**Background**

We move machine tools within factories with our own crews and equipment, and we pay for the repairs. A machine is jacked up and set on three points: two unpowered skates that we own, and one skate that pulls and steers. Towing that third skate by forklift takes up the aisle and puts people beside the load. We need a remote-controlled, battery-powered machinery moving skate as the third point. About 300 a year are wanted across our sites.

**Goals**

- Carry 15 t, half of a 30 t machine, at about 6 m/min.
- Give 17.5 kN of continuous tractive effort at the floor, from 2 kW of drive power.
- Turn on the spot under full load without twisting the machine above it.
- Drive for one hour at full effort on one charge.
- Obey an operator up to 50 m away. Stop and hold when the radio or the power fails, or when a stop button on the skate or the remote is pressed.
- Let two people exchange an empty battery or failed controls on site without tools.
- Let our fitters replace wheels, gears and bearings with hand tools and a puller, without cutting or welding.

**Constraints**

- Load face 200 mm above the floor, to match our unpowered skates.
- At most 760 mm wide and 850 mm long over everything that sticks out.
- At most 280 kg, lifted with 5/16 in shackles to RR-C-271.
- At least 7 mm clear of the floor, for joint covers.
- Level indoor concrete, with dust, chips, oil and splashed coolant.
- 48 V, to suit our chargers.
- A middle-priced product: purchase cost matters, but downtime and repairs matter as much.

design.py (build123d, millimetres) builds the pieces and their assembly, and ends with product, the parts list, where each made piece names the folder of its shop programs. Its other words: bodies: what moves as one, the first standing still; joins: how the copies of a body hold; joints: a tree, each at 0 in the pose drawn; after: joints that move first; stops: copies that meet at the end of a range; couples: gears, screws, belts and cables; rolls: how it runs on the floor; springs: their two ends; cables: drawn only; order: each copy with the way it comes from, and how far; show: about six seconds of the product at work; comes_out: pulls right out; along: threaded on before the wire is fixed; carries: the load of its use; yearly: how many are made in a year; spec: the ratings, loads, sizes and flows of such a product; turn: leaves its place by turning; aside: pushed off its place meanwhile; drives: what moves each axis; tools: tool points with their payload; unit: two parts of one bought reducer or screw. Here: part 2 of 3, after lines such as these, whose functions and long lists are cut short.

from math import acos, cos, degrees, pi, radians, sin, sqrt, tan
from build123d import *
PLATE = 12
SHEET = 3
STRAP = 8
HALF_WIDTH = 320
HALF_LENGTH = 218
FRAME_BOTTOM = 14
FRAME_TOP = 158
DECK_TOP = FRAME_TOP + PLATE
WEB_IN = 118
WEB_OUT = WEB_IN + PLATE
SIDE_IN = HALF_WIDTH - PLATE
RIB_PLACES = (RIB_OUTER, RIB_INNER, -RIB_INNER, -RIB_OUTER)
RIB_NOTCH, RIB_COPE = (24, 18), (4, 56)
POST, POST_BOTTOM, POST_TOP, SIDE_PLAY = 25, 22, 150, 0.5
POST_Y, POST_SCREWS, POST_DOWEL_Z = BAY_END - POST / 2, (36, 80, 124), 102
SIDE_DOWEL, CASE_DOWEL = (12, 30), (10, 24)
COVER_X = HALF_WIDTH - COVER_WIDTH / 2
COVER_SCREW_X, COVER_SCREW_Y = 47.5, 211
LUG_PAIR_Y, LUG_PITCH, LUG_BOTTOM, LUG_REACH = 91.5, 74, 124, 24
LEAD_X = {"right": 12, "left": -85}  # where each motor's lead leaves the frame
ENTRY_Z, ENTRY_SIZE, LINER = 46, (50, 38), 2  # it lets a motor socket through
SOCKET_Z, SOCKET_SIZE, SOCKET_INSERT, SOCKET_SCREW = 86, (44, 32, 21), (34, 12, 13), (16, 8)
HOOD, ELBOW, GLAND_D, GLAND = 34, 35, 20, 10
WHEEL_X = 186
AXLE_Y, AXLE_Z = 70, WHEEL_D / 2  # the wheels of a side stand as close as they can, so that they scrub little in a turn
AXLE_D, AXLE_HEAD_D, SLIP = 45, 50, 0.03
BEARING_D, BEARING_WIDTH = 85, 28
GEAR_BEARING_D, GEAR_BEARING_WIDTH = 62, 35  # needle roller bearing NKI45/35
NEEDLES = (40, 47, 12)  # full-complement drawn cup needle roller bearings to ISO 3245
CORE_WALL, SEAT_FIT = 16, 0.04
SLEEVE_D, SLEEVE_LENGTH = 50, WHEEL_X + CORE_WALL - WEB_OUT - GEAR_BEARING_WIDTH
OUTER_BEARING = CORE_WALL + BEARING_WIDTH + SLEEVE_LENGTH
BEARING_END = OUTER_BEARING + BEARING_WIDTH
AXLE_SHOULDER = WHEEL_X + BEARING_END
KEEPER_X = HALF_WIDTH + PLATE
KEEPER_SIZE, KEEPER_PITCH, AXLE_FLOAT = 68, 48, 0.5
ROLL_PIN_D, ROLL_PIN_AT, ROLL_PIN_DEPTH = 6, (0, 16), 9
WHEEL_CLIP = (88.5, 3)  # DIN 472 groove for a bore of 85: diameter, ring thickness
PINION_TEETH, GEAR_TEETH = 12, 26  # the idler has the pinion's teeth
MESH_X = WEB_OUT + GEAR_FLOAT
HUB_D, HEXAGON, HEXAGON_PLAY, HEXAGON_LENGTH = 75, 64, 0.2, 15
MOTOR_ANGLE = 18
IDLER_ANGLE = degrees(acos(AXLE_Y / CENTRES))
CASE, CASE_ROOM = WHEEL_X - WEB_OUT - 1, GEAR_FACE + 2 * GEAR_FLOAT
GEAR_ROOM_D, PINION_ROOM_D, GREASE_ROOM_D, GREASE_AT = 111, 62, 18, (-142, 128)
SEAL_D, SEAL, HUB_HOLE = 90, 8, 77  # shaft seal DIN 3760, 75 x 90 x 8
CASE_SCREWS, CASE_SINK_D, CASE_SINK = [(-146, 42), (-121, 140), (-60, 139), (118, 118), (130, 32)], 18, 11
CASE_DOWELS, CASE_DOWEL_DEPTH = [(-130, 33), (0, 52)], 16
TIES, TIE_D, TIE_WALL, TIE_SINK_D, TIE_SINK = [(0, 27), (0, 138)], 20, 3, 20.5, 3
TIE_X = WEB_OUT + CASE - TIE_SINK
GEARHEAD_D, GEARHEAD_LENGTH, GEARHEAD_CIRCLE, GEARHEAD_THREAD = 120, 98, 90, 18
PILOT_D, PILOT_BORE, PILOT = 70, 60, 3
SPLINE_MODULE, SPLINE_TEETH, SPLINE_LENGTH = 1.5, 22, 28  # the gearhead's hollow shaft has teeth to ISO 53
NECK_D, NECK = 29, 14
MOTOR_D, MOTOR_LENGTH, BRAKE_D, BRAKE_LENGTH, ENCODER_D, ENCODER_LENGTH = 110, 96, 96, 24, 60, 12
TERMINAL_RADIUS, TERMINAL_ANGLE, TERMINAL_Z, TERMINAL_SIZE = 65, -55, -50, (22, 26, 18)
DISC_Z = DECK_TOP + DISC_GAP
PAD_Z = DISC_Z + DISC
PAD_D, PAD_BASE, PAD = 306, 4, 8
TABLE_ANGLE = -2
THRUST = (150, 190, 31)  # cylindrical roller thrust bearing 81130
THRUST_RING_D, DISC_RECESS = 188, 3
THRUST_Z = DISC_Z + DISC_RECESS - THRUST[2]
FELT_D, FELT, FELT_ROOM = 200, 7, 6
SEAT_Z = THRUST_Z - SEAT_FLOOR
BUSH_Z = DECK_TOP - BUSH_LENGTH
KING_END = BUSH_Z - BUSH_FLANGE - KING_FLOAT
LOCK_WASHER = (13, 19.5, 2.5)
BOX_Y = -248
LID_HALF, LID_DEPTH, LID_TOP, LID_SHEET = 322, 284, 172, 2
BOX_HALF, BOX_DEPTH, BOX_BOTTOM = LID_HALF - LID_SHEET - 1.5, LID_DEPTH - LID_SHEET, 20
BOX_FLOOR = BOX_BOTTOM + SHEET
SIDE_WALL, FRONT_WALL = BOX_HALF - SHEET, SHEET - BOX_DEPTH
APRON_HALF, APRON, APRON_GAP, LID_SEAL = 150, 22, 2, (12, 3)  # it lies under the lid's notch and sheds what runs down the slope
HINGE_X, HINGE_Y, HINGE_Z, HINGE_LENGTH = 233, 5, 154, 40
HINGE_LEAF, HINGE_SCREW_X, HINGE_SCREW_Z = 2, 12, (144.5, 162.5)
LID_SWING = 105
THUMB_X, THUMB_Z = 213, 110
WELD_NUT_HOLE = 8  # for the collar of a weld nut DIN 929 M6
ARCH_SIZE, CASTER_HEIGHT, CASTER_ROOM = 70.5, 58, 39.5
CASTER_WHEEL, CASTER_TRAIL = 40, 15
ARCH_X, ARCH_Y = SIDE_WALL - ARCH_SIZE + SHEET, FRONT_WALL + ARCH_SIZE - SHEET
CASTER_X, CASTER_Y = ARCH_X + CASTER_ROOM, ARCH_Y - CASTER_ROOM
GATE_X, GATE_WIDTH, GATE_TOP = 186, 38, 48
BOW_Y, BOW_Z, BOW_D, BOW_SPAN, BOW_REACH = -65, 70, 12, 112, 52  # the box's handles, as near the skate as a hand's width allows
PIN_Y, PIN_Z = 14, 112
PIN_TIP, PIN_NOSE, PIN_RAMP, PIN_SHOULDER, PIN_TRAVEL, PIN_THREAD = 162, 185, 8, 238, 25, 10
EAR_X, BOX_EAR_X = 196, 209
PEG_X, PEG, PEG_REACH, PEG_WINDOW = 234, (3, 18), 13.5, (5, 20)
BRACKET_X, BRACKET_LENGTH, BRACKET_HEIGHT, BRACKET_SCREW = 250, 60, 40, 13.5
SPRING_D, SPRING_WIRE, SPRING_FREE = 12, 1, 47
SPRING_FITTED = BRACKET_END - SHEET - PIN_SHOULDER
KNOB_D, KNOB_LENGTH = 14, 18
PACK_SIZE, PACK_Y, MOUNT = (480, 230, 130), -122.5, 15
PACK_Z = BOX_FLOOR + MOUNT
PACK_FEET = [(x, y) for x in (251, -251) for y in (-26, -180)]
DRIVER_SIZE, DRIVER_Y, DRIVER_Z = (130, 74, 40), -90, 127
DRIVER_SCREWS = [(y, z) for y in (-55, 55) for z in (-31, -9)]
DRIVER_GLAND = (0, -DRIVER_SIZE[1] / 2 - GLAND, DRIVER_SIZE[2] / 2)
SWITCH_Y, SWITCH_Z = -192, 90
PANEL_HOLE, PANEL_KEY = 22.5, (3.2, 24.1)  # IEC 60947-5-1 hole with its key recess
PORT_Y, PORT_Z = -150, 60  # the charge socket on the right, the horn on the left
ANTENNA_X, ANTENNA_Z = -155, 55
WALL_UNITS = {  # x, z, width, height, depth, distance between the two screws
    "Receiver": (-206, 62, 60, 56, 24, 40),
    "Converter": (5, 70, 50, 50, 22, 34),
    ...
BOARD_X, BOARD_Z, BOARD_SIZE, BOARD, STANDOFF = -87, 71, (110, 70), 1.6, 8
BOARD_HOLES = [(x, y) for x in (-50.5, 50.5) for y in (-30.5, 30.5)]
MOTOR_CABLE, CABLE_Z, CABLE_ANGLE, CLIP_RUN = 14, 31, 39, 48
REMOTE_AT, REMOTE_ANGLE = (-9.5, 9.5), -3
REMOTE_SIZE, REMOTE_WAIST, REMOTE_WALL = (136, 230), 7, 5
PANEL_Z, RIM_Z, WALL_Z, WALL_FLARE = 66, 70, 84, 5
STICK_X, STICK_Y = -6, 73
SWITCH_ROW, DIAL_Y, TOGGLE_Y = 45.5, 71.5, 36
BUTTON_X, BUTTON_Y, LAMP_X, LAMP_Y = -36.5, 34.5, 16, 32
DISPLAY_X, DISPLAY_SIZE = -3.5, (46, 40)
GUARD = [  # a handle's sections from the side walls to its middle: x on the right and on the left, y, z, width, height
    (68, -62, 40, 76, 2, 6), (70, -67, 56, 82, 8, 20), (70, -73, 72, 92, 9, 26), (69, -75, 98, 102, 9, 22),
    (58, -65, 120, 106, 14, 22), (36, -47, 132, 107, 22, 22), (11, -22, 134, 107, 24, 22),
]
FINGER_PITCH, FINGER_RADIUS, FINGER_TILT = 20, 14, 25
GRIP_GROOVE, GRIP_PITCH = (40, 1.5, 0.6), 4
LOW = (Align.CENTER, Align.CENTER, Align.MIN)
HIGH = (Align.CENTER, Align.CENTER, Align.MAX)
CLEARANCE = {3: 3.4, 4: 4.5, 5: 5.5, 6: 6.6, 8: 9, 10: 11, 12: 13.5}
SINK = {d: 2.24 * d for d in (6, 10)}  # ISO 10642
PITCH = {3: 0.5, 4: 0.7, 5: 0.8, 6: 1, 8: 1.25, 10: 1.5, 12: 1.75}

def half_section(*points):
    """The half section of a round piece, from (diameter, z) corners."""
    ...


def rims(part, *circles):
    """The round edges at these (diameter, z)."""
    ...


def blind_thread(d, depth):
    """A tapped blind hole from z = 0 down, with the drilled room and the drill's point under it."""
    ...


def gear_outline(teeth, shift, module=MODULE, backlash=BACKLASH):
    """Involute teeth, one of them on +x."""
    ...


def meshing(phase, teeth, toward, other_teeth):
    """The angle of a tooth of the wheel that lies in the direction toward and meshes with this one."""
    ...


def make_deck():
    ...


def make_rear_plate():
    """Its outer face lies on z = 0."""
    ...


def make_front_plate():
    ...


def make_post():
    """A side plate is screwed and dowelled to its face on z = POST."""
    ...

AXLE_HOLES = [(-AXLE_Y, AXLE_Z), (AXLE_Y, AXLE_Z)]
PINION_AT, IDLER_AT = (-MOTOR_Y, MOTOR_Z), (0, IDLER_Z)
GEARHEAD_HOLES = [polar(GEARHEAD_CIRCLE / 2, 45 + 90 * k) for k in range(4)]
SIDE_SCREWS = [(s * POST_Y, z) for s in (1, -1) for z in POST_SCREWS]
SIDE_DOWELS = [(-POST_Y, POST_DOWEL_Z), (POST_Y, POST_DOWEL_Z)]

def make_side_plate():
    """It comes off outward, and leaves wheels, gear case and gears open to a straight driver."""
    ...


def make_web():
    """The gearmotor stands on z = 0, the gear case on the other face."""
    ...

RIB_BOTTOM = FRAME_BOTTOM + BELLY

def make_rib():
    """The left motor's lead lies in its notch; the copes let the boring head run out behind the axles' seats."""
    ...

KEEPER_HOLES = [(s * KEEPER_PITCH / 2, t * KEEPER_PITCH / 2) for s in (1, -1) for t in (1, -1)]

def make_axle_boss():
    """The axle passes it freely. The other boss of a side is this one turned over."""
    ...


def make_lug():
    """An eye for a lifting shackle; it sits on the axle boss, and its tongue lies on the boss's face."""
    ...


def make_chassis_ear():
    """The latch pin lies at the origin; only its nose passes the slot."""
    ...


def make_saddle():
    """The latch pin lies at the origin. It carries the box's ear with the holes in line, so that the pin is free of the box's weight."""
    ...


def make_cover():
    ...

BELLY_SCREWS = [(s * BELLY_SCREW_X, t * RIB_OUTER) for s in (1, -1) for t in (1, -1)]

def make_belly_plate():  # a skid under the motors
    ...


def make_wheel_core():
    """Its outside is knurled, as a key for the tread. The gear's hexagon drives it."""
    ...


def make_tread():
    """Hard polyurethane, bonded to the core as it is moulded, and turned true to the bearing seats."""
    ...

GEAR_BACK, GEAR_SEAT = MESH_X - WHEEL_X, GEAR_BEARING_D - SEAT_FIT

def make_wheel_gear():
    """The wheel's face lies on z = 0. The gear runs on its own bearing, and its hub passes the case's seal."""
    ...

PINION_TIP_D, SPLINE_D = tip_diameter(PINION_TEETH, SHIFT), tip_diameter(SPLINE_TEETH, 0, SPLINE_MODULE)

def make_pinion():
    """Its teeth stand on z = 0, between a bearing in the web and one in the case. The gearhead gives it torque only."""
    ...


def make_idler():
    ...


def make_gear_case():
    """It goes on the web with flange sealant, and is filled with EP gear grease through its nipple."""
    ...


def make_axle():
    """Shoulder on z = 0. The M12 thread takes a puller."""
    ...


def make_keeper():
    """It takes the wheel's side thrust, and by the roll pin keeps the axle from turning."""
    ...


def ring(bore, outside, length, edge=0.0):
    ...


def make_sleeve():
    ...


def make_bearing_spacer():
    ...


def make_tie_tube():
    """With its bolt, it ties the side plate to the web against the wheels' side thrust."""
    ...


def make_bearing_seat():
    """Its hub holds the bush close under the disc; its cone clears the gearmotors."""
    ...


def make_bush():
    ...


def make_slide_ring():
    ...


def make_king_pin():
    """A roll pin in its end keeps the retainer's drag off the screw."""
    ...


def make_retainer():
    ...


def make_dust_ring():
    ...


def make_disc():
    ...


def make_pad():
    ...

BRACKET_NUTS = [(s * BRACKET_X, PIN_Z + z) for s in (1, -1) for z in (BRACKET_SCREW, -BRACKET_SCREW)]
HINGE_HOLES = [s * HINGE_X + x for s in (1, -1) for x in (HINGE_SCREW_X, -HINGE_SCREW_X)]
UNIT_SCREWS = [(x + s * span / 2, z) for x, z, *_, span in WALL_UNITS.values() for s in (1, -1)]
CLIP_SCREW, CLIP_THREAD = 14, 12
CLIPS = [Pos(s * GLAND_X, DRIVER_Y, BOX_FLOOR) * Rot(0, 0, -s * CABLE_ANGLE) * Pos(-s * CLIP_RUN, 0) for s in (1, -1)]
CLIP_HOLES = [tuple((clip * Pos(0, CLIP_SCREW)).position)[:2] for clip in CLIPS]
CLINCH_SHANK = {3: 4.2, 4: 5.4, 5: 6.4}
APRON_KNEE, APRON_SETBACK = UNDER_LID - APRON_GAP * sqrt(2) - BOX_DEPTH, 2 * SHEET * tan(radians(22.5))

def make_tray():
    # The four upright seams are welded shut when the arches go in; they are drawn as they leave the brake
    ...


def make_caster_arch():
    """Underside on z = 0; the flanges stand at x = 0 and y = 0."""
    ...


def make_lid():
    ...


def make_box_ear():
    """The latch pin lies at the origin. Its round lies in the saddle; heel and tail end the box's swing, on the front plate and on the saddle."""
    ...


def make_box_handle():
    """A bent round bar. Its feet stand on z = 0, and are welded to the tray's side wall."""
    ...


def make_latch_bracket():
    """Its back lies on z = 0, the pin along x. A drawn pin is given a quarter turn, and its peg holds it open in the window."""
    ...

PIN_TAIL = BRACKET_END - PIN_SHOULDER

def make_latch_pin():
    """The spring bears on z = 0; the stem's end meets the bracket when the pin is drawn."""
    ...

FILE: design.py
KNOB_THREAD = PIN_THREAD + 2


def make_latch_knob():
    with BuildPart() as knob:
        revolve(half_section((0, 0), (KNOB_D - 3, 0), (KNOB_D, 1.5), (KNOB_D, 8), (KNOB_D - 2, 14), (8, KNOB_LENGTH), (0, KNOB_LENGTH)), Axis.Z)
        with Locations(Rot(180, 0, 0)):
            add(blind_thread(6, KNOB_THREAD), mode=Mode.SUBTRACT)
    return knob.part


def make_latch_spring():
    return ring(SPRING_D - 2 * SPRING_WIRE, SPRING_D, SPRING_FITTED)


def make_control_board():
    with BuildPart() as board:
        with BuildSketch():
            Rectangle(*BOARD_SIZE)
            with Locations(*BOARD_HOLES):
                Circle(3.2 / 2, mode=Mode.SUBTRACT)
        extrude(amount=BOARD)
    return board.part


# Standard parts

def hexagon(across_flats, start=0.0):
    with BuildSketch(Plane.XY.offset(start)) as outline:
        RegularPolygon(across_flats / 2, 6, major_radius=False)
    return outline.sketch


def cap_screw(d, length):
    head, key = {4: (7, 3), 10: (16, 8), 12: (18, 10)}[d]
    with BuildPart() as screw:
        revolve(half_section((0, -length), (d, -length), (d, 0), (head, 0), (head, d), (0, d)), Axis.Z)
        chamfer(rims(screw, (head, d), (d, -length)), 0.6)
        extrude(hexagon(key, d), -0.55 * d, mode=Mode.SUBTRACT)
    return screw.part


def button_screw(d, length):
    head, high, key = {3: (5.7, 1.65, 2), 4: (7.6, 2.2, 2.5), 5: (9.5, 2.75, 3), 6: (10.5, 3.3, 4)}[d]
    with BuildPart() as screw:
        with BuildSketch(Plane.XZ):
            with BuildLine():
                Polyline((0.22 * head, high), (0, high), (0, -length), (d / 2 - 0.5, -length), (d / 2, 0.5 - length), (d / 2, 0), (head / 2, 0),
                         (head / 2, 0.15 * high))
                RadiusArc((head / 2, 0.15 * high), (0.22 * head, high), -0.6 * head)
            make_face()
        revolve(axis=Axis.Z)
        extrude(hexagon(key, high), -0.6 * high, mode=Mode.SUBTRACT)
    return screw.part


def countersunk_screw(d, length):
    with BuildPart() as screw:
        revolve(half_section((0, -length), (0.8 * d, -length), (d, 0.1 * d - length), (d, (d - SINK[d]) / 2), (SINK[d], 0), (0, 0)), Axis.Z)
        extrude(hexagon(d / 2 + 1), -0.4 * d, mode=Mode.SUBTRACT)
    return screw.part


def hexagon_bolt(d, length):
    flats, high = {8: (13, 5.3), 12: (18, 7.5)}[d]
    with BuildPart() as bolt:
        extrude(hexagon(flats), high)
        Cylinder(d / 2, length, align=HIGH)
        chamfer(rims(bolt, (d, -length)), 0.6)
    return bolt.part


def nut(d, flats, high, collar=0.0):
    with BuildPart() as part:
        extrude(hexagon(flats), high)
        Cylinder(0.45 * flats, high + collar, align=LOW)
        Hole(d / 2)
    return part.part


def make_lid_nut():
    with BuildPart() as part:
        add(nut(6, 11, 5))
        Cylinder(WELD_NUT_HOLE / 2 - 0.05, 0.6, align=HIGH)
        Hole(6 / 2)
    return part.part


def clinch_nut(d, outside, high):
    with BuildPart() as part:
        revolve(half_section((d, -0.9), (CLINCH_SHANK[d], -0.9), (CLINCH_SHANK[d], 0), (outside, 0), (outside, high), (d, high)), Axis.Z)
    return part.part


def roll_pin(d, length):
    """Its middle lies on z = 0. It is drawn as it sits, with its slit shut."""
    with BuildPart() as pin:
        Cylinder(d / 2, length)
        chamfer(pin.edges().filter_by(GeomType.CIRCLE), d / 15)
        Hole(0.3 * d)
    return pin.part


def dowel(d, length):
    with BuildPart() as pin:
        Cylinder(d / 2, length, align=LOW)
        chamfer(pin.edges().filter_by(GeomType.CIRCLE), 0.1 * d)
    return pin.part


def make_cap_bearing():
    """Its closed end lies on z = 0."""
    with BuildPart() as bearing:
        add(ring(*NEEDLES))
        Cylinder(NEEDLES[1] / 2, 1, align=LOW)
    return bearing.part


def make_shaft_seal():
    """Its lip looks toward z = 0."""
    with BuildPart() as seal:
        revolve(half_section((SEAL_D, 0), (SEAL_D, SEAL), (HUB_D + 2, SEAL), (HUB_D + 2, 4), (HUB_D - 0.4, 2), (HUB_D + 2, 1), (HUB_D + 6, 1), (HUB_D + 6, 6),
                             (SEAL_D - 4, 6), (SEAL_D - 4, 0)), Axis.Z)
    return seal.part


NIPPLE_THREAD = 5.5


def make_grease_nipple():
    with BuildPart() as nipple:
        extrude(hexagon(7), 3)
        revolve(half_section((0, -NIPPLE_THREAD), (6, -NIPPLE_THREAD), (6, 3), (4.8, 4), (4.8, 6), (6.5, 7.5), (4.5, 10), (0, 10)), Axis.Z)
    return nipple.part


def circlip(bore, groove):
    with BuildPart() as clip:
        add(ring(0.91 * bore, *groove))
        Box(bore, 0.2 * bore, groove[1], align=(Align.MIN, Align.CENTER, Align.MIN), mode=Mode.SUBTRACT)
    return clip.part


def thrust_ring(upper):
    bore, outside, high = THRUST
    with BuildPart() as part:
        if upper:
            revolve(half_section((bore, 21.5), (THRUST_RING_D, 21.5), (THRUST_RING_D, high), (bore, high)), Axis.Z)
        else:
            revolve(half_section((bore + 2, 0), (outside, 0), (outside, 9.5), (178, 9.5), (178, 13), (186, 13), (186, 18), (178, 18), (178, 21.5), (162, 21.5),
                                 (162, 18), (154, 18), (154, 13), (162, 13), (162, 9.5), (bore + 2, 9.5)), Axis.Z)
    return part.part


# Gearmotor, bought whole: each part's front face lies on z = 0, the output toward +z

TERMINAL = Rot(0, 0, TERMINAL_ANGLE) * Pos(TERMINAL_RADIUS, 0, TERMINAL_Z)
TERMINAL_GLAND = 4


def make_gearhead_housing():
    with BuildPart() as housing:
        revolve(half_section((PILOT_BORE, PILOT), (PILOT_D - SLIP, PILOT), (PILOT_D - SLIP, 0), (GEARHEAD_D, 0), (GEARHEAD_D, -GEARHEAD_LENGTH),
                             (20.1, -GEARHEAD_LENGTH), (20.1, -90), (100, -90), (100, -24), (PILOT_BORE, -24)), Axis.Z)
        chamfer(rims(housing, (PILOT_D - SLIP, PILOT), (GEARHEAD_D, 0), (GEARHEAD_D, -GEARHEAD_LENGTH)), 1)
        with Locations(*GEARHEAD_HOLES):
            Cylinder(10 / 2, GEARHEAD_THREAD, align=HIGH, mode=Mode.SUBTRACT)
    return housing.part


def make_gearhead_output():
    hub, mouth = PILOT_BORE - 0.1, SPLINE_D + 2
    with BuildPart() as output:
        revolve(half_section((0, -NECK), (mouth, -NECK), (mouth, -1), (hub, -1), (hub, -24.5), (98, -24.5), (98, -62), (0, -62)), Axis.Z)
        chamfer(rims(output, (mouth, -1)), 1)
        with BuildSketch(Plane.XY.offset(-NECK)):
            add(gear_outline(SPLINE_TEETH, 0.05, SPLINE_MODULE, 0))
        extrude(amount=-SPLINE_LENGTH - 2, mode=Mode.SUBTRACT)
    return output.part


def make_gearhead_input():
    with BuildPart() as sun:
        revolve(half_section((0, -62.5), (20, -62.5), (20, -78), (60, -78), (60, -89.5), (20, -89.5), (20, -GEARHEAD_LENGTH), (0, -GEARHEAD_LENGTH)), Axis.Z)
    return sun.part


def make_motor_stator():
    with BuildPart() as stator:
        Cylinder(MOTOR_D / 2, MOTOR_LENGTH, align=HIGH)
        chamfer(rims(stator, (MOTOR_D, -MOTOR_LENGTH)), 3)
        with Locations(TERMINAL * Pos(-1, 0, -TERMINAL_GLAND)):
            Box(TERMINAL_SIZE[0] + 2, *TERMINAL_SIZE[1:], align=HIGH)
        with Locations(TERMINAL):
            Cylinder(GLAND_D / 2 - 1, TERMINAL_GLAND, align=HIGH)
        revolve(half_section((0, 0), (20.1, 0), (20.1, -10), (77, -10), (77, -86), (15.1, -86), (15.1, -MOTOR_LENGTH), (0, -MOTOR_LENGTH)), Axis.Z,
                mode=Mode.SUBTRACT)
    return stator.part


def make_motor_rotor():
    brake, end = -MOTOR_LENGTH - 1, -MOTOR_LENGTH - BRAKE_LENGTH
    with BuildPart() as rotor:
        revolve(half_section((0, 0), (20, 0), (20, -10.5), (76, -10.5), (76, -85.5), (15, -85.5), (15, brake), (72, brake), (72, brake - 4), (12, brake - 4),
                             (12, end - 3), (36, end - 3), (36, end - 5), (0, end - 5)), Axis.Z)
    return rotor.part


def make_motor_brake():
    with BuildPart() as brake:
        revolve(half_section((76, 0), (BRAKE_D, 0), (BRAKE_D, -BRAKE_LENGTH), (14, -BRAKE_LENGTH), (14, -5.3), (76, -5.3)), Axis.Z)
    return brake.part


def make_motor_encoder():
    with BuildPart() as cap:
        revolve(half_section((44, 0), (ENCODER_D, 0), (ENCODER_D, -ENCODER_LENGTH), (0, -ENCODER_LENGTH), (0, -6.5), (44, -6.5)), Axis.Z)
        chamfer(rims(cap, (ENCODER_D, -ENCODER_LENGTH)), 2)
    return cap.part


SOCKET_SINK = 5


def make_motor_socket():
    """Its back lies on z = 0, its mouth toward +y."""
    _, high, deep = SOCKET_SIZE
    with BuildPart() as socket:
        Box(*SOCKET_SIZE, align=(Align.CENTER, Align.MIN, Align.MIN))
        with Locations((0, high, deep / 2)):
            Box(*SOCKET_INSERT, align=(Align.CENTER, Align.MIN, Align.CENTER))
        with Locations(Pos(0, 0, deep / 2) * Rot(90, 0, 0)):
            Cylinder(GLAND_D / 2, GLAND, align=LOW)
        with Locations(*[(s * SOCKET_SCREW[0], SOCKET_SCREW[1], deep) for s in (1, -1)]):
            CounterBoreHole(CLEARANCE[4] / 2, 8 / 2, SOCKET_SINK)
    return socket.part


def make_motor_plug():
    """Its mouth lies on z = 0; the lead leaves its side by an elbow, and hangs down beside the socket."""
    wide, _, deep = SOCKET_SIZE
    with BuildPart() as plug:
        Box(wide, deep - 1, HOOD, align=LOW)
        chamfer(plug.edges().group_by(Axis.Z)[-1], 3)
        with BuildLine(Plane.XZ) as elbow:
            FilletPolyline((0, HOOD - 14), (ELBOW, HOOD - 14), (ELBOW, 0), radius=GLAND_D / 2 + 1)
        with BuildSketch(Plane.YZ):
            with Locations((0, HOOD - 14)):
                Circle(GLAND_D / 2 - 1)
        sweep(path=elbow.line)
        Box(SOCKET_INSERT[0], SOCKET_INSERT[2], SOCKET_INSERT[1], align=LOW, mode=Mode.SUBTRACT)
    return plug.part


# Bought hardware of the box

def hinge_leaf(moving):
    """The pin lies along x through the origin; a lug on the middle knuckle stops the lid."""
    knuckle, middle, face = 8, 12, HINGE_LEAF - HINGE_Y
    way, end = (1, 13) if moving else (-1, 16)
    spans = [(0, middle - 0.4)] if moving else [(s * (HINGE_LENGTH + middle) / 4, (HINGE_LENGTH - middle) / 2) for s in (1, -1)]
    with BuildPart() as leaf:
        with BuildSketch(Plane.XZ.offset(-face)):
            with Locations((0, way * (end + 4) / 2)):
                Rectangle(HINGE_LENGTH, end - 4)
            with Locations(*[(x, HINGE_SCREW_Z[moving] - HINGE_Z) for x in (HINGE_SCREW_X, -HINGE_SCREW_X)]):
                Circle(CLEARANCE[4] / 2, mode=Mode.SUBTRACT)
        extrude(amount=HINGE_LEAF)
        for x, length in spans:
            with BuildSketch(Plane.YZ.offset(x)):
                Circle(knuckle / 2)
                Polygon((0, 0), (face, way * 4.2), (-HINGE_Y, way * 4.2), (-HINGE_Y, way * 2.5), align=None)
                if moving:
                    with Locations(Rot(0, 0, LID_SWING)):
                        Polygon((0, 0), (face, 0), (face, -5.5), (0, -5.5), align=None)
                    Circle(2.05, mode=Mode.SUBTRACT)
            extrude(amount=length / 2, both=True)
        if not moving:
            Cylinder(2, HINGE_LENGTH, rotation=(0, 90, 0))
    return leaf.part


THUMB_LENGTH = 12


def make_thumb_screw():
    with BuildPart() as screw:
        revolve(half_section((0, -THUMB_LENGTH), (6, -THUMB_LENGTH), (6, 0), (24, 0), (24, 7), (18, 11), (0, 11)), Axis.Z)
        with PolarLocations(13, 12):
            Cylinder(2, 11, align=LOW, mode=Mode.SUBTRACT)
    return screw.part


CASTER_STEM = 16


def make_caster_race():
    with BuildPart() as race:
        revolve(half_section((0, CASTER_STEM), (10, CASTER_STEM), (10, 0), (38, 0), (38, -7), (12, -7), (12, -11.2), (18, -11.2), (18, -13), (0, -13)), Axis.Z)
    return race.part


def make_caster_fork():
    axle = (-CASTER_TRAIL, CASTER_WHEEL / 2 - CASTER_HEIGHT)
    with BuildPart() as fork:
        revolve(half_section((12.1, -7), (38, -7), (38, -11), (12.1, -11)), Axis.Z)
        for side in (1, -1):
            with BuildSketch(Plane.YZ.offset(side * 10)):
                Polygon((13, -10), (-13, -10), (axle[0] - 7, axle[1]), (axle[0] - 3, axle[1] - 7), (axle[0] + 6, axle[1] - 5), align=None)
            extrude(amount=side * 2.5)
        with Locations((0, *axle)):
            Cylinder(3, 28, rotation=(0, 90, 0))
    return fork.part


def make_caster_wheel():
    with BuildPart() as wheel:
        revolve(half_section((6.1, -9.8), (12, -9.8), (12, -9), (CASTER_WHEEL, -9), (CASTER_WHEEL, 9), (12, 9), (12, 9.8), (6.1, 9.8)), Axis.Z)
        fillet(rims(wheel, (CASTER_WHEEL, -9), (CASTER_WHEEL, 9)), 3)
    return wheel.part


def make_entry_liner():
    with BuildPart() as liner:
        with BuildSketch():
            RectangleRounded(*ENTRY_SIZE, 6)
        extrude(amount=-PLATE)
        with BuildSketch():
            RectangleRounded(*[size + 2 * LINER for size in ENTRY_SIZE], 6 + LINER)
        extrude(amount=1)
        with BuildSketch(Plane.XY.offset(-PLATE)):
            RectangleRounded(*[size + LINER for size in ENTRY_SIZE], 6 + LINER / 2)
        extrude(amount=-LINER)
        with BuildSketch():
            RectangleRounded(*[size - 2 * LINER for size in ENTRY_SIZE], 6 - LINER)
        extrude(amount=PLATE + LINER, both=True, mode=Mode.SUBTRACT)
    return liner.part


def make_edge_trim():
    """It clips on the gate's upper edge, and its skirt shuts the gate round the lead."""
    with BuildPart() as trim:
        with BuildSketch(Plane.YZ):
            Polygon((0, BOX_BOTTOM), (0, GATE_TOP - LINER), (1.5, GATE_TOP - LINER), (1.5, GATE_TOP + 6), (0, GATE_TOP + 6), (0, GATE_TOP), (-SHEET, GATE_TOP),
                    (-SHEET, GATE_TOP + 6), (-SHEET - 1.5, GATE_TOP + 6), (-SHEET - 1.5, GATE_TOP - LINER), (-SHEET, GATE_TOP - LINER), (-SHEET, BOX_FLOOR),
                    (-2 * SHEET, BOX_FLOOR), (-2 * SHEET, BOX_BOTTOM), align=None)
        extrude(amount=GATE_WIDTH / 2, both=True)
        with BuildSketch(Plane.XZ):
            with Locations((0, CABLE_Z)):
                SlotOverall(2 * MOTOR_CABLE, MOTOR_CABLE)
        extrude(amount=SHEET, mode=Mode.SUBTRACT)
    return trim.part


def make_grommet():
    """It lines a rib's notch, and is open below for the lead."""
    wide, high = RIB_NOTCH
    with BuildPart() as grommet:
        for grow, start, depth in ((0, 0, PLATE), (LINER, 0, -LINER), (LINER, PLATE, LINER)):
            with BuildSketch(Plane.XY.offset(start)):
                RectangleRounded(wide + 2 * grow, 2 * (high + grow), 6 + grow)
                RectangleRounded(wide - 2 * LINER, 2 * (high - LINER), 6 - LINER, mode=Mode.SUBTRACT)
            extrude(amount=depth)
        split(bisect_by=Plane.XZ, keep=Keep.BOTTOM)
    return grommet.part


def make_cable_clip():
    high = CABLE_Z - BOX_FLOOR + 5
    with BuildPart() as clip:
        with Locations((0, -MOTOR_CABLE / 2 - 3, 0)):
            Box(10, MOTOR_CABLE / 2 + CLIP_SCREW + 8, high, align=(Align.CENTER, Align.MIN, Align.MIN))
        with Locations((0, 0, CABLE_Z - BOX_FLOOR)):
            Cylinder(MOTOR_CABLE / 2, 10, rotation=(0, 90, 0), mode=Mode.SUBTRACT)
            Box(10, MOTOR_CABLE - 2, high, align=LOW, mode=Mode.SUBTRACT)
        with Locations((0, CLIP_SCREW, 0)):
            Cylinder(4 / 2, CLIP_THREAD, align=LOW, mode=Mode.SUBTRACT)
    return clip.part


def make_lid_seal():
    with BuildPart() as seal:
        Box(2 * APRON_HALF, *LID_SEAL, align=LOW)
    return seal.part


# Electrics: a unit on a wall has its back on z = 0 and y up

PACK_END = PACK_SIZE[0] / 2
PACK_PLUG_Y, PACK_PLUG_Z, PACK_PLUG_SIZE, PACK_SOCKET = -210, 150, (44, 24, 30), (36, 16, 6)
HANDLE_Y, HANDLE_Z, HANDLE_SIZE = -121, 112, (60, 100)


def make_pack():
    with BuildPart() as pack:
        with Locations((0, PACK_Y, 0)):
            Box(*PACK_SIZE, align=LOW)
        fillet(pack.edges().filter_by(Axis.Z), 6)
        chamfer(pack.edges().group_by(Axis.Z)[-1], 2)
        with BuildSketch():
            with Locations(*PACK_FEET):
                RectangleRounded(28, 30, 4)
                Circle(CLEARANCE[6] / 2, mode=Mode.SUBTRACT)
        extrude(amount=SHEET)
        with BuildSketch(Plane.XY.offset(HANDLE_Z)):
            with Locations((PACK_END, HANDLE_Y), (-PACK_END, HANDLE_Y)):
                RectangleRounded(*HANDLE_SIZE, 14)
                RectangleRounded(*[size - 12 for size in HANDLE_SIZE], 8, mode=Mode.SUBTRACT)
        extrude(amount=10)
        with Locations(Pos(PACK_END, PACK_PLUG_Y, PACK_PLUG_Z - PACK_Z) * Plane.YZ.location):
            Box(*PACK_SOCKET, align=LOW)
    return pack.part


def make_pack_plug():
    with BuildPart() as plug:
        Box(*PACK_PLUG_SIZE, align=LOW)
        Box(*PACK_SOCKET, align=LOW, mode=Mode.SUBTRACT)
    return plug.part


def make_pack_mount():
    with BuildPart() as mount:
        extrude(hexagon(17), MOUNT)
        Hole(6 / 2)
    return mount.part


DRIVER_POWER, DRIVER_SIGNAL, DRIVER_PLUG = (13, 28), (-2, 12), 10  # height and distance from the wall of each plug


def make_driver():
    length, high, deep = DRIVER_SIZE
    with BuildPart() as driver:
        Box(*DRIVER_SIZE, align=LOW)
        with Locations((0, 0, deep)):
            with GridLocations(0, 8, 1, 8):
                Box(length, 4, 10, mode=Mode.SUBTRACT)
        with Locations((0, *DRIVER_POWER)):
            Box(length + 2 * DRIVER_PLUG, 22, 13)
        with Locations((0, *DRIVER_SIGNAL)):
            Box(length + 2 * DRIVER_PLUG, 16, 10)
        with Locations(Pos(DRIVER_GLAND) * Rot(90, 0, 0)):
            Cylinder(GLAND_D / 2, GLAND, align=HIGH)
        with Locations(*DRIVER_SCREWS):
            Cylinder(4 / 2, 8, align=LOW, mode=Mode.SUBTRACT)
    return driver.part


def wall_unit(name, ribs=0, dome=0.0):
    """A case with two tapped holes in its back; cooling ribs or a round cap on its front."""
    _, _, wide, high, deep, span = WALL_UNITS[name]
    with BuildPart() as unit:
        with BuildSketch():
            RectangleRounded(wide, high, 3)
        extrude(amount=deep - 6 * bool(dome))
        if dome:
            Cylinder(dome / 2, deep, align=LOW)
        if ribs:
            with Locations((0, 0, deep)):
                with GridLocations(wide / (ribs + 1), 0, ribs, 1):
                    Box(3, high, 6, mode=Mode.SUBTRACT)
        with Locations((span / 2, 0), (-span / 2, 0)):
            Cylinder(4 / 2, 8, align=LOW, mode=Mode.SUBTRACT)
    return unit.part


BARREL, SWITCH_DEPTH, SOCKET_DEPTH, HORN_DEPTH, ANTENNA_STUD = 16, 44, 22, 36, 12


def make_stop_button():
    with BuildPart() as button:
        revolve(half_section((0, -BARREL), (22, -BARREL), (22, 0), (30, 0), (30, 10), (18, 12), (18, 16), (40, 16), (40, 27), (0, 27)), Axis.Z)
        fillet(rims(button, (40, 27)), 7)
    return button.part


def make_isolator_knob():
    with BuildPart() as knob:
        revolve(half_section((0, -BARREL), (22, -BARREL), (22, 0), (46, 0), (46, 4), (36, 6), (36, 12), (0, 12)), Axis.Z)
        with BuildSketch():
            SlotOverall(44, 10)
        extrude(amount=26)
    return knob.part


def switch_body(size):
    with BuildPart() as body:
        with BuildSketch():
            RectangleRounded(size, size, 4)
        extrude(amount=SWITCH_DEPTH)
        with Locations((0, -PANEL_HOLE / 2)):
            Box(PANEL_KEY[0] - 0.4, PANEL_KEY[1] - PANEL_HOLE - 0.3, SHEET - 0.5, align=(Align.CENTER, Align.MAX, Align.MAX))
        Cylinder(22 / 2, BARREL, align=LOW, mode=Mode.SUBTRACT)
    return body.part


def make_charge_socket():
    with BuildPart() as socket:
        revolve(half_section((0, -SOCKET_DEPTH), (22, -SOCKET_DEPTH), (22, 0), (31, 0), (31, 3), (26, 3), (26, 11), (0, 11)), Axis.Z)
    return socket.part


def make_horn():
    with BuildPart() as horn:
        revolve(half_section((0, -HORN_DEPTH), (22, -HORN_DEPTH), (22, 0), (29, 0), (29, 12), (0, 12)), Axis.Z)
        fillet(rims(horn, (29, 12)), 2)
        with Locations((0, 0, 12)):
            with PolarLocations(6, 6):
                Hole(1.5, 3)
    return horn.part


def make_antenna():
    with BuildPart() as antenna:
        revolve(half_section((0, -ANTENNA_STUD), (12, -ANTENNA_STUD), (12, 0), (40, 0), (38, 11), (0, 11)), Axis.Z)
        fillet(rims(antenna, (38, 11)), 4)
    return antenna.part


# The remote, bought whole

def remote_plan(inset, z):
    """Its outline, with the hollow side that lies against the operator's waist."""
    x, y = REMOTE_SIZE[0] / 2 - inset, REMOTE_SIZE[1] / 2 - inset
    with BuildSketch(Plane.XY.offset(z)) as plan:
        with BuildLine():
            Polyline((-x - 3, y), (x, y), (x, -y), (-x - 3, -y))
            ThreePointArc((-x - 3, -y), (REMOTE_WAIST - x, 0), (-x - 3, y))
        make_face()
        fillet(plan.vertices().group_by(Axis.X)[-1], 32 - inset)
        fillet([v for v in plan.vertices() if v.X < -x - 2], 20 - inset)
    return plan.sketch


def guard_handle():
    rows = [(right, *rest) for right, _, *rest in GUARD] + [(left, *rest) for _, left, *rest in reversed(GUARD)]
    points = [Vector(row[:3]) for row in rows]
    with BuildPart() as handle:
        for k, (*_, wide, high) in enumerate(rows):
            way = points[min(k + 1, len(rows) - 1)] - points[max(k - 1, 0)]
            with BuildSketch(Plane(points[k], Vector(0, 0, 1).cross(way), way)):
                RectangleRounded(wide, high, 0.3 * min(wide, high))
        loft()
        right, left, y, z, _, high = GUARD[-1]
        with Locations(((right + left) / 2, y, z - high / 2 - 1 - FINGER_RADIUS)):
            with GridLocations(FINGER_PITCH, 0, 4, 1):
                Cylinder(FINGER_RADIUS, 40, rotation=(90 - FINGER_TILT, 0, 0), mode=Mode.SUBTRACT)
        with BuildSketch(Plane.XY.offset(z + high / 2 - GRIP_GROOVE[2])):
            with Locations(((right + left) / 2, y - 1)):
                with GridLocations(0, GRIP_PITCH, 1, 3):
                    SlotOverall(*GRIP_GROOVE[:2])
        extrude(amount=high, mode=Mode.SUBTRACT)
    return handle.part


def make_remote_shell():
    handle = guard_handle()
    with BuildPart() as walls:
        loft([remote_plan(0, PANEL_Z), remote_plan(-WALL_FLARE, WALL_Z)])
        with BuildSketch(Plane.YZ):
            half = [(130, PANEL_Z), (130, RIM_Z), (96, RIM_Z), (76, WALL_Z + 1)]
            Polygon(*half, *[(-y, z) for y, z in reversed(half)], align=None)
        extrude(amount=REMOTE_SIZE[0], both=True, mode=Mode.INTERSECT)
    with BuildPart() as shell:
        loft([remote_plan(10, 0), remote_plan(2, 14), remote_plan(0, PANEL_Z)], ruled=True)
        add(walls.part)
        loft([remote_plan(REMOTE_WALL, PANEL_Z - SHEET), remote_plan(REMOTE_WALL, PANEL_Z), remote_plan(-1, WALL_Z + 1)], ruled=True, mode=Mode.SUBTRACT)
        loft([remote_plan(13, SHEET), remote_plan(REMOTE_WALL + SHEET, PANEL_Z)], mode=Mode.SUBTRACT)
        add([handle, handle.mirror(Plane.XZ)])
    return shell.part


CONTROLS = {  # the hole in the panel, how deep the body stands behind it, and the places
    "stick": (40, 24, [(STICK_X, STICK_Y), (STICK_X, -STICK_Y)]), "dial": (10, 10, [(SWITCH_ROW, DIAL_Y), (SWITCH_ROW, -DIAL_Y)]),
    "toggle": (12, 20, [(SWITCH_ROW, TOGGLE_Y), (SWITCH_ROW, -TOGGLE_Y)]), "stop": (22, 18, [(SWITCH_ROW, 0)]),
    "button": (12, 16, [(BUTTON_X, BUTTON_Y), (BUTTON_X, -BUTTON_Y)]), "lamp": (6, 10, [(LAMP_X, LAMP_Y), (LAMP_X, -LAMP_Y)]),
}
WINDOW, GLASS, VIEW = ([size - rim for size in DISPLAY_SIZE] for rim in (2, 4, 5))


def make_remote_panel():
    with BuildPart() as panel:
        extrude(remote_plan(REMOTE_WALL + 0.1, PANEL_Z - SHEET), SHEET)
        for hole, _, places in CONTROLS.values():
            with Locations(*places):
                Hole(hole / 2, PANEL_Z)
        with Locations((DISPLAY_X, 0, PANEL_Z)):
            Box(*WINDOW, SHEET, align=HIGH, mode=Mode.SUBTRACT)
    return panel.part


def behind_panel(control):
    hole, depth, _ = CONTROLS[control]
    Cylinder(hole / 2, SHEET, align=HIGH)
    with Locations((0, 0, -SHEET)):
        Box(hole + 2, hole + 6, depth, align=HIGH)


def make_remote_electronics():  # its board and cell
    with BuildPart() as inside:
        Box(56, 110, 22, align=LOW)
        with GridLocations(44, 96, 2, 2):
            Cylinder(3, 34, align=LOW)
        with Locations((0, 0, 34)):
            Box(88, 180, BOARD, align=LOW)
    return inside.part


def make_remote_stick():
    with BuildPart() as stick:
        revolve(half_section((0, 0), (55, 0), (54, 4), (46, 4), (45, 2), (42, 8), (34, 9), (33, 14), (26, 15), (25, 20), (18, 21), (17, 26), (10, 28), (10, 33),
                             (13, 35), (13, 44), (0, 44)), Axis.Z)
        fillet(rims(stick, (13, 44)), 2.5)
        behind_panel("stick")
    return stick.part


def panel_knob(foot, top, high, edge, control=None):
    with BuildPart() as knob:
        revolve(half_section((0, 0), (foot, 0), (top, high), (0, high)), Axis.Z)
        fillet(rims(knob, (top, high)), edge)
        if control:
            behind_panel(control)
    return knob.part


def make_remote_toggle():
    with BuildPart() as toggle:
        extrude(hexagon(18), 3)
        Cylinder(7, 7, align=LOW)
        with Locations(Pos(0, 0, 4) * Rot(0, -20, 0)):
            Cone(2, 3, 18, align=LOW)
        behind_panel("toggle")
    return toggle.part


def make_remote_stop():
    with BuildPart() as stop:
        revolve(half_section((0, 0), (30, 0), (30, 5), (20, 6), (20, 10), (34, 10), (34, 21), (0, 21)), Axis.Z)
        fillet(rims(stop, (34, 21)), 6)
        behind_panel("stop")
    return stop.part


def make_remote_button():
    with BuildPart() as button:
        revolve(half_section((0, 0), (19, 0), (18, 2), (14, 2), (14, 1), (12, 1), (12, 3), (0, 3)), Axis.Z)
        behind_panel("button")
    return button.part


def make_remote_bezel():
    with BuildPart() as bezel:
        Box(*DISPLAY_SIZE, 1.5, align=LOW)
        Box(*WINDOW, SHEET, align=HIGH)
        with Locations((0, 0, -SHEET)):
            Box(*DISPLAY_SIZE, 6, align=HIGH)
        Box(*GLASS, 2, mode=Mode.SUBTRACT)
        Box(*VIEW, 1.5, align=LOW, mode=Mode.SUBTRACT)
    return bezel.part


def make_remote_display():
    with BuildPart() as display:
        Box(*GLASS, 2)
    return display.part


# Places. The left drive is the right one turned half round; the right motor lies at the box's end.

def along_x(x, y, z, turn=0.0):
    return Pos(x, y, z) * Plane.YZ.location * Rot(0, 0, turn)


def facing(at, way):
    """A place whose z points that way and whose y points up, unless that way is upright."""
    return Plane(at, (1, 0, 0) if way[2] else Vector(0, 0, 1).cross(Vector(way)), way).location


def both(*places):
    return [side * place for side in (Location(), Rot(0, 0, 180)) for place in places]

def within(frames, *places):
    return [frame * place for frame in frames for place in places]


def copies(piece, places):
    return [place * piece for place in places]


def up(z):
    return Pos(0, 0, z)


UP, DOWN, RIGHT, LEFT, REAR, FRONT = (0, 0, 1), (0, 0, -1), (1, 0, 0), (-1, 0, 0), (0, 1, 0), (0, -1, 0)
HANDS = (1, -1)
FLIP = Rot(180, 0, 0)
GEAR_PHASE = 180 - MOTOR_ANGLE
PINION_PHASE = meshing(GEAR_PHASE, GEAR_TEETH, 180 - MOTOR_ANGLE, PINION_TEETH)
IDLER_PHASE = meshing(GEAR_PHASE, GEAR_TEETH, IDLER_ANGLE, PINION_TEETH)
SECOND_PHASE = meshing(IDLER_PHASE, PINION_TEETH, -IDLER_ANGLE, GEAR_TEETH)
WHEELS = both(along_x(WHEEL_X, -AXLE_Y, AXLE_Z, GEAR_PHASE), along_x(WHEEL_X, AXLE_Y, AXLE_Z, SECOND_PHASE))
WEBS, CASES, SIDE_PLATES = (both(along_x(x, 0, 0)) for x in (WEB_IN, WEB_OUT, SIDE_IN))
KEEPERS = both(*[along_x(KEEPER_X, *at) for at in AXLE_HOLES])
PINIONS, IDLERS = both(along_x(MESH_X, *PINION_AT, PINION_PHASE)), both(along_x(MESH_X, *IDLER_AT, IDLER_PHASE))
GEARHEADS = within(WEBS, Pos(PINION_AT))
MOTORS = within(GEARHEADS, up(-GEARHEAD_LENGTH))
SOCKETS = [facing((x, -HALF_LENGTH, SOCKET_Z), FRONT) for x in LEAD_X.values()]
PLUGS = [Pos(x, -HALF_LENGTH - SOCKET_SIZE[2] / 2, SOCKET_Z + SOCKET_SIZE[1]) * Rot(0, 0, turn) for x, turn in zip(LEAD_X.values(), (0, 180))]
COVERS = both(Pos(COVER_X, 0, FRAME_TOP))
TABLE = Rot(0, 0, TABLE_ANGLE)
REMOTE = Pos(*REMOTE_AT, PAD_Z + PAD) * Rot(0, 0, REMOTE_ANGLE)
PANEL = REMOTE * up(PANEL_Z)
BOX = Pos(0, BOX_Y, 0)
PINS = [BOX * facing((s * PIN_SHOULDER, PIN_Y, PIN_Z), (s, 0, 0)) for s in HANDS]
EARS = [BOX * along_x(s * (BOX_EAR_X + STRAP / 2) - STRAP / 2, PIN_Y, PIN_Z) for s in HANDS]
HINGES = [BOX * Pos(s * HINGE_X, HINGE_Y, HINGE_Z) for s in HANDS]
CASTERS = [BOX * Pos(s * CASTER_X, CASTER_Y, CASTER_HEIGHT) for s in HANDS]
CASTER_AXLES = within(CASTERS, along_x(0, -CASTER_TRAIL, CASTER_WHEEL / 2 - CASTER_HEIGHT))
DRIVERS = [BOX * facing((s * SIDE_WALL, DRIVER_Y, DRIVER_Z), (-s, 0, 0)) for s in HANDS]
ISOLATOR, STOP = [BOX * facing((s * BOX_HALF, SWITCH_Y, SWITCH_Z), (s, 0, 0)) for s in HANDS]
CHARGE, HORN = [BOX * facing((s * BOX_HALF, PORT_Y, PORT_Z), (s, 0, 0)) for s in HANDS]
ANTENNA = BOX * facing((ANTENNA_X, -BOX_DEPTH, ANTENNA_Z), FRONT)
BEHIND = up(-SHEET) * FLIP
UNITS = {name: BOX * facing((x, FRONT_WALL, z), REAR) for name, (x, z, *_) in WALL_UNITS.items()}
BOARD_PLACE = BOX * facing((BOARD_X, STANDOFF - BOX_DEPTH, BOARD_Z), REAR)

if __name__ == "__main__":
    assembly = Compound(children=[
        up(FRAME_TOP) * make_deck(),  # Deck-1
        facing((0, -HALF_LENGTH, 0), REAR) * make_front_plate(),  # Front plate-1
        facing((0, HALF_LENGTH, 0), FRONT) * make_rear_plate(),  # Rear plate-1
        *copies(make_side_plate(), SIDE_PLATES),  # Side plate
        *copies(make_web(), WEBS),  # Web
        *copies(make_rib(), [facing((0, y + PLATE / 2, 0), FRONT) for y in RIB_PLACES]),  # Rib
        *copies(make_post(), within(SIDE_PLATES, Pos(-POST_Y, 0, -POST), Pos(POST_Y, 0, -POST))),  # Post
        *copies(dowel(*SIDE_DOWEL), within(SIDE_PLATES, *[Pos(x, y, PLATE - SIDE_DOWEL[1]) for x, y in SIDE_DOWELS])),  # Side dowel
        *copies(cap_screw(12, 35), within(SIDE_PLATES, *[Pos(x, y, PLATE) for x, y in SIDE_SCREWS])),  # Side screw
        *copies(make_axle_boss(), within(SIDE_PLATES, up(2 * PLATE) * Rot(0, 180, 0), up(PLATE))),  # Axle boss
        *copies(make_lug(), both(*[facing((HALF_WIDTH, s * LUG_PAIR_Y + (t * LUG_PITCH + PLATE) / 2, 0), FRONT) for s in (-1, 1) for t in HANDS])),  # Lug
        *copies(make_chassis_ear(), [BOX * along_x(s * (EAR_X + PLATE / 2) - PLATE / 2, PIN_Y, PIN_Z) for s in HANDS]),  # Chassis ear
        *copies(make_saddle(), EARS),  # Saddle
        up(SEAT_Z) * make_bearing_seat(),  # Bearing seat-1
        *copies(make_cover(), COVERS),  # Cover
        *copies(button_screw(5, 12), within(COVERS, *[Pos(s * COVER_SCREW_X, t * COVER_SCREW_Y, SHEET) for s in HANDS for t in HANDS])),  # Cover screw
        up(FRAME_BOTTOM) * make_belly_plate(),  # Belly plate-1
        *copies(countersunk_screw(6, 16), [facing((x, y, FRAME_BOTTOM), DOWN) for x, y in BELLY_SCREWS]),  # Belly screw
        *copies(make_entry_liner(), [facing((x, -HALF_LENGTH, ENTRY_Z), FRONT) for x in LEAD_X.values()]),  # Entry liner
        *copies(make_grommet(), [facing((LEAD_X["left"], y + PLATE / 2, RIB_BOTTOM), FRONT) for y in RIB_PLACES]),  # Grommet
        *copies(make_motor_socket(), SOCKETS),  # Motor socket
        *copies(cap_screw(4, 25), within(SOCKETS, *[Pos(s * SOCKET_SCREW[0], SOCKET_SCREW[1], SOCKET_SIZE[2] - SOCKET_SINK) for s in HANDS])),  # Socket screw
        *copies(make_motor_plug(), PLUGS),  # Motor plug

        *copies(make_wheel_core(), WHEELS),  # Wheel core
        *copies(make_tread(), WHEELS),  # Tread
        *copies(ring(58, BEARING_D, BEARING_WIDTH, 0.5), within(WHEELS, up(CORE_WALL), up(OUTER_BEARING))),  # Wheel bearing outer
        *copies(ring(AXLE_D, 57.8, BEARING_WIDTH, 0.5), within(WHEELS, up(CORE_WALL), up(OUTER_BEARING))),  # Wheel bearing inner
        *copies(make_bearing_spacer(), within(WHEELS, up(CORE_WALL + BEARING_WIDTH))),  # Bearing spacer
        *copies(make_sleeve(), within(WHEELS, up(CORE_WALL - SLEEVE_LENGTH), up(CORE_WALL + BEARING_WIDTH))),  # Sleeve
        *copies(circlip(BEARING_D, WHEEL_CLIP), within(WHEELS, up(BEARING_END))),  # Wheel circlip
        *copies(make_axle(), both(*[along_x(AXLE_SHOULDER, *at) for at in AXLE_HOLES])),  # Axle
        *copies(make_keeper(), KEEPERS),  # Keeper
        *copies(hexagon_bolt(8, 16), within(KEEPERS, *[Pos(x, y, STRAP) for x, y in KEEPER_HOLES])),  # Keeper screw
        *copies(roll_pin(ROLL_PIN_D, 2 * STRAP), [*within(KEEPERS, Pos(*ROLL_PIN_AT, -AXLE_FLOAT)), Pos(*ROLL_PIN_AT, KING_END)]),  # Roll pin

        *copies(make_wheel_gear(), WHEELS),  # Wheel gear
        *copies(ring(50.2, GEAR_BEARING_D, GEAR_BEARING_WIDTH, 0.5), within(WHEELS, up(GEAR_BACK))),  # Gear bearing outer
        *copies(ring(AXLE_D, 50, GEAR_BEARING_WIDTH, 0.5), within(WHEELS, up(WEB_OUT - WHEEL_X))),  # Gear bearing inner
        *copies(make_pinion(), PINIONS),  # Pinion
        *copies(make_idler(), IDLERS),  # Idler
        *copies(ring(*NEEDLES, 0.5), within(CASES, Pos(*PINION_AT, -PLATE), Pos(*PINION_AT, CASE_ROOM), Pos(*IDLER_AT, CASE_ROOM))),  # Needle bearing
        *copies(make_cap_bearing(), within(WEBS, Pos(IDLER_AT))),  # Cap bearing
        *copies(make_gear_case(), CASES),  # Gear case
        *copies(make_shaft_seal(), within(CASES, *[Pos(x, y, CASE - SEAL) for x, y in AXLE_HOLES])),  # Shaft seal
        *copies(make_grease_nipple(), within(CASES, Pos(*GREASE_AT, CASE))),  # Grease nipple
        *copies(dowel(*CASE_DOWEL), within(WEBS, *[Pos(at) for at in CASE_DOWELS])),  # Case dowel
        *copies(cap_screw(10, 55), within(CASES, *[Pos(x, y, CASE - CASE_SINK) for x, y in CASE_SCREWS])),  # Case screw
        *copies(make_tie_tube(), both(*[along_x(TIE_X, *at) for at in TIES])),  # Tie tube
        *copies(hexagon_bolt(12, 200), within(SIDE_PLATES, *[Pos(x, y, PLATE) for x, y in TIES])),  # Tie bolt

        *copies(make_gearhead_housing(), GEARHEADS),  # Gearhead housing
        *copies(make_gearhead_output(), within(GEARHEADS, Rot(0, 0, PINION_PHASE))),  # Gearhead output
        *copies(make_gearhead_input(), GEARHEADS),  # Gearhead input
        *copies(countersunk_screw(10, 25), within(GEARHEADS, *[Pos(x, y, PLATE) for x, y in GEARHEAD_HOLES])),  # Gearhead screw
        *copies(make_motor_stator(), MOTORS),  # Motor stator
        *copies(make_motor_rotor(), MOTORS),  # Motor rotor
        *copies(make_motor_brake(), within(MOTORS, up(-MOTOR_LENGTH))),  # Motor brake
        *copies(make_motor_encoder(), within(MOTORS, up(-MOTOR_LENGTH - BRAKE_LENGTH))),  # Motor encoder

        up(BUSH_Z) * make_bush(),  # Bush-1
        up(DECK_TOP) * make_slide_ring(),  # Slide ring-1
        up(THRUST_Z) * thrust_ring(False),  # Thrust bearing lower-1
        up(THRUST_Z) * thrust_ring(True),  # Thrust bearing upper-1
        up(DISC_Z - FELT_ROOM) * make_dust_ring(),  # Dust ring-1
        up(DISC_Z) * TABLE * make_disc(),  # Disc-1
        up(PAD_Z) * TABLE * make_pad(),  # Pad-1
        up(PAD_Z) * make_king_pin(),  # King pin-1
        up(KING_END - STRAP) * make_retainer(),  # Retainer-1
        up(KING_END - STRAP) * FLIP * ring(*LOCK_WASHER),  # Lock washer-1
        up(KING_END - STRAP - LOCK_WASHER[2]) * FLIP * hexagon_bolt(12, 25),  # Retainer screw-1

        BOX * make_tray(),  # Tray-1
        *copies(make_caster_arch(), [BOX * Pos(s * ARCH_X, ARCH_Y, CASTER_HEIGHT) * Rot(0, 0, 45 * s - 135) for s in HANDS]),  # Caster arch
        *copies(make_box_ear(), EARS),  # Box ear
        *copies(make_box_handle(), [BOX * facing((s * BOX_HALF, BOW_Y, BOW_Z), (s, 0, 0)) for s in HANDS]),  # Box handle
        *copies(make_latch_bracket(), [BOX * Plane((s * BRACKET_X, 0, PIN_Z), (s, 0, 0), REAR).location for s in HANDS]),  # Latch bracket
        *copies(clinch_nut(5, 8.7, 2), [BOX * facing((x, -SHEET, z), FRONT) for x, z in BRACKET_NUTS]),  # Bracket nut
        *copies(button_screw(5, 8), [BOX * facing((x, SHEET, z), REAR) for x, z in BRACKET_NUTS]),  # Bracket screw
        *copies(make_latch_pin(), PINS),  # Latch pin
        *copies(roll_pin(*PEG), within(PINS, Pos(0, PEG[1] / 2 - PEG_REACH, PEG_X - PIN_SHOULDER) * Rot(90, 0, 0))),  # Latch peg
        *copies(make_latch_spring(), PINS),  # Latch spring
        *copies(make_latch_knob(), within(PINS, up(PIN_TAIL))),  # Latch knob
        BOX * make_lid(),  # Lid-1
        BOX * Pos(0, -BOX_DEPTH, APRON_KNEE) * Rot(45, 0, 0) * Pos(0, APRON_SETBACK + APRON - LID_SEAL[0] / 2) * make_lid_seal(),  # Lid seal-1
        *copies(hinge_leaf(False), HINGES),  # Tray hinge leaf
        *copies(hinge_leaf(True), HINGES),  # Lid hinge leaf
        *copies(clinch_nut(4, 7.9, 2), [BOX * facing((x, -t, z), FRONT) for t, z in zip((SHEET, LID_SHEET), HINGE_SCREW_Z) for x in HINGE_HOLES]),  # Hinge nut
        *copies(button_screw(4, 8), [BOX * facing((x, HINGE_LEAF, z), REAR) for z in HINGE_SCREW_Z for x in HINGE_HOLES]),  # Hinge screw
        *copies(make_lid_nut(), [BOX * facing((s * THUMB_X, FRONT_WALL, THUMB_Z), REAR) for s in HANDS]),  # Lid nut
        *copies(make_thumb_screw(), [BOX * facing((s * THUMB_X, -LID_DEPTH, THUMB_Z), FRONT) for s in HANDS]),  # Thumb screw
        *copies(make_caster_race(), CASTERS),  # Caster race
        *copies(make_caster_fork(), CASTERS),  # Caster fork
        *copies(make_caster_wheel(), CASTER_AXLES),  # Caster wheel
        *copies(nut(10, 16, 8.4, 3), within(CASTERS, up(SHEET))),  # Caster nut
        *copies(make_edge_trim(), [BOX * Pos(s * GATE_X, 0) for s in HANDS]),  # Edge trim
        *copies(make_cable_clip(), within([BOX], *CLIPS)),  # Cable clip
        *copies(button_screw(4, 12), [BOX * facing((x, y, BOX_BOTTOM), DOWN) for x, y in CLIP_HOLES]),  # Clip screw

        BOX * up(PACK_Z) * make_pack(),  # Battery pack-1
        BOX * facing((PACK_END, PACK_PLUG_Y, PACK_PLUG_Z), RIGHT) * make_pack_plug(),  # Pack plug-1
        *copies(make_pack_mount(), [BOX * Pos(x, y, BOX_FLOOR) for x, y in PACK_FEET]),  # Pack mount
        *copies(button_screw(6, 10), [BOX * facing((x, y, z), way) for z, way in ((BOX_BOTTOM, DOWN), (PACK_Z + SHEET, UP)) for x, y in PACK_FEET]),  # Pack screw
        *copies(make_driver(), DRIVERS),  # Servo driver
        *copies(button_screw(4, 8), within(DRIVERS, *[Pos(at) * BEHIND for at in DRIVER_SCREWS])),  # Driver screw
        UNITS["Receiver"] * wall_unit("Receiver"),  # Receiver-1
        UNITS["Converter"] * wall_unit("Converter", ribs=6),  # Converter-1
        UNITS["Distribution block"] * wall_unit("Distribution block", ribs=1),  # Distribution block-1
        UNITS["Contactor"] * wall_unit("Contactor", dome=34),  # Contactor-1
        UNITS["Fuse"] * wall_unit("Fuse", ribs=2),  # Fuse-1
        UNITS["Control fuse"] * wall_unit("Control fuse"),  # Control fuse-1
        *copies(button_screw(4, 8), [BOX * facing((x, -BOX_DEPTH, z), FRONT) for x, z in UNIT_SCREWS]),  # Unit screw
        BOARD_PLACE * make_control_board(),  # Control board-1
        *copies(ring(3, CLINCH_SHANK[3], STANDOFF), within([BOARD_PLACE], *[Pos(x, y, -STANDOFF) for x, y in BOARD_HOLES])),  # Standoff
        *copies(button_screw(3, 6), within([BOARD_PLACE], *[Pos(x, y, BOARD) for x, y in BOARD_HOLES])),  # Board screw
        STOP * make_stop_button(),  # Stop button-1
        STOP * BEHIND * switch_body(32),  # Stop contacts-1
        ISOLATOR * make_isolator_knob(),  # Isolator knob-1
        ISOLATOR * BEHIND * switch_body(48),  # Isolator-1
        CHARGE * make_charge_socket(),  # Charge socket-1
        HORN * make_horn(),  # Horn-1
        *copies(nut(22, 27, 5), within([CHARGE, HORN], BEHIND)),  # Socket nut
        ANTENNA * make_antenna(),  # Antenna-1
        ANTENNA * BEHIND * nut(12, 18, 6),  # Antenna nut-1

        REMOTE * make_remote_shell(),  # Remote shell-1
        REMOTE * make_remote_panel(),  # Remote panel-1
        REMOTE * up(SHEET) * make_remote_electronics(),  # Remote electronics-1
        *copies(make_remote_stick(), [PANEL * Pos(STICK_X, s * STICK_Y) for s in HANDS]),  # Remote stick
        PANEL * Pos(SWITCH_ROW, DIAL_Y) * panel_knob(17, 14, 16, 1, "dial"),  # Remote dial-1
        PANEL * Pos(SWITCH_ROW, DIAL_Y, 16) * panel_knob(11, 10, 3, 1),  # Remote dial cap-1
        PANEL * Pos(SWITCH_ROW, -DIAL_Y) * panel_knob(18, 16, 17, 2, "dial"),  # Remote speed dial-1
        *copies(make_remote_toggle(), [PANEL * Pos(SWITCH_ROW, s * TOGGLE_Y) for s in HANDS]),  # Remote toggle
        PANEL * Pos(SWITCH_ROW, 0) * make_remote_stop(),  # Remote stop-1
        PANEL * Pos(BUTTON_X, BUTTON_Y) * make_remote_button(),  # Remote start button-1
        PANEL * Pos(BUTTON_X, -BUTTON_Y) * panel_knob(15, 13, 5, 2, "button"),  # Remote horn button-1
        PANEL * Pos(LAMP_X, LAMP_Y) * panel_knob(9, 7, 4, 2, "lamp"),  # Remote green lamp-1
        PANEL * Pos(LAMP_X, -LAMP_Y) * panel_knob(9, 7, 4, 2, "lamp"),  # Remote red lamp-1
        PANEL * Pos(DISPLAY_X, 0) * make_remote_bezel(),  # Remote bezel-1
        PANEL * Pos(DISPLAY_X, 0) * make_remote_display(),  # Remote display-1
    ])


def each(name, *numbers):
    return [f"{name}-{k}" for k in numbers]


def share(name, count, k):
    """The copies that belong to the k-th of several like groups."""
    return each(name, *range(count * (k - 1) + 1, count * k + 1))


def spot(place, *point):
    return list((place * Pos(*point)).position)


def made(name, material, finish, *threads, **more):
    return {name: {"folder": name.lower().replace(" ", "_"), "material": material, "finish": finish, **({"threads": threads} if threads else {}), **more}}


def bought(name, what, finish=None, material=None, grams=None, *threads):
    entry = {"bought": what, "finish": finish, "material": material, "grams": grams, "threads": threads}
    return {name: {key: value for key, value in entry.items() if value}}


def thread(d, start, way, depth, male=False, pitch=None):
    return {"male": male, "d": d, "pitch": pitch or PITCH[d], "from": list(start), "to": list(Vector(start) + Vector(way) * depth)}


def put(names, way=None, travel=30, path=None):
    step = {"put": [names] if isinstance(names, str) else names}
    return step | ({"path": path} if path else {"from": list(way), "travel": travel} if way else {})


def hinge(name, on, at, axis, **more):
    return {"name": name, "type": "hinge", "on": on, "moves": name, "at": list(at), "axis": list(axis), **more}


def cable(d, colour, *corners):
    """It runs straight from corner to corner, and rounds each with a radius of three diameters."""
    ways = [(b - a).normalized() for (_, a), (_, b) in zip(corners, corners[1:])]
    through = [(*corners[0], ways[0])]
    for (body, at), before, after in zip(corners[1:], ways, ways[1:]):
        tangent = 3 * d * tan(radians(before.get_angle(after)) / 2)
        through += [(body, at - before * tangent, before), (body, at + after * tangent, after)]
    through.append((*corners[-1], ways[-1]))
    through = [point for point, last in zip(through, [None, *through]) if not last or (point[1] - last[1]).length > 1.5]
    return {"d": d, "finish": colour + " rubber", "through": [[body, list(at), list(way)] for body, at, way in through]}


def in_box(*corners):
    return [("box", Vector(x, y + BOX_Y, z)) for x, y, z in corners]


def in_frame(*corners):
    return [("frame", Vector(at)) for at in corners]


ORANGE, BLACK, AMBER = "#fa9200 paint", "#15171a paint", "#fc9408 plastic"
S355, S235, C45, CHROME_MOLY = "structural steel S355", "mild steel S235", "steel C45", "alloy steel 42CrMo4"
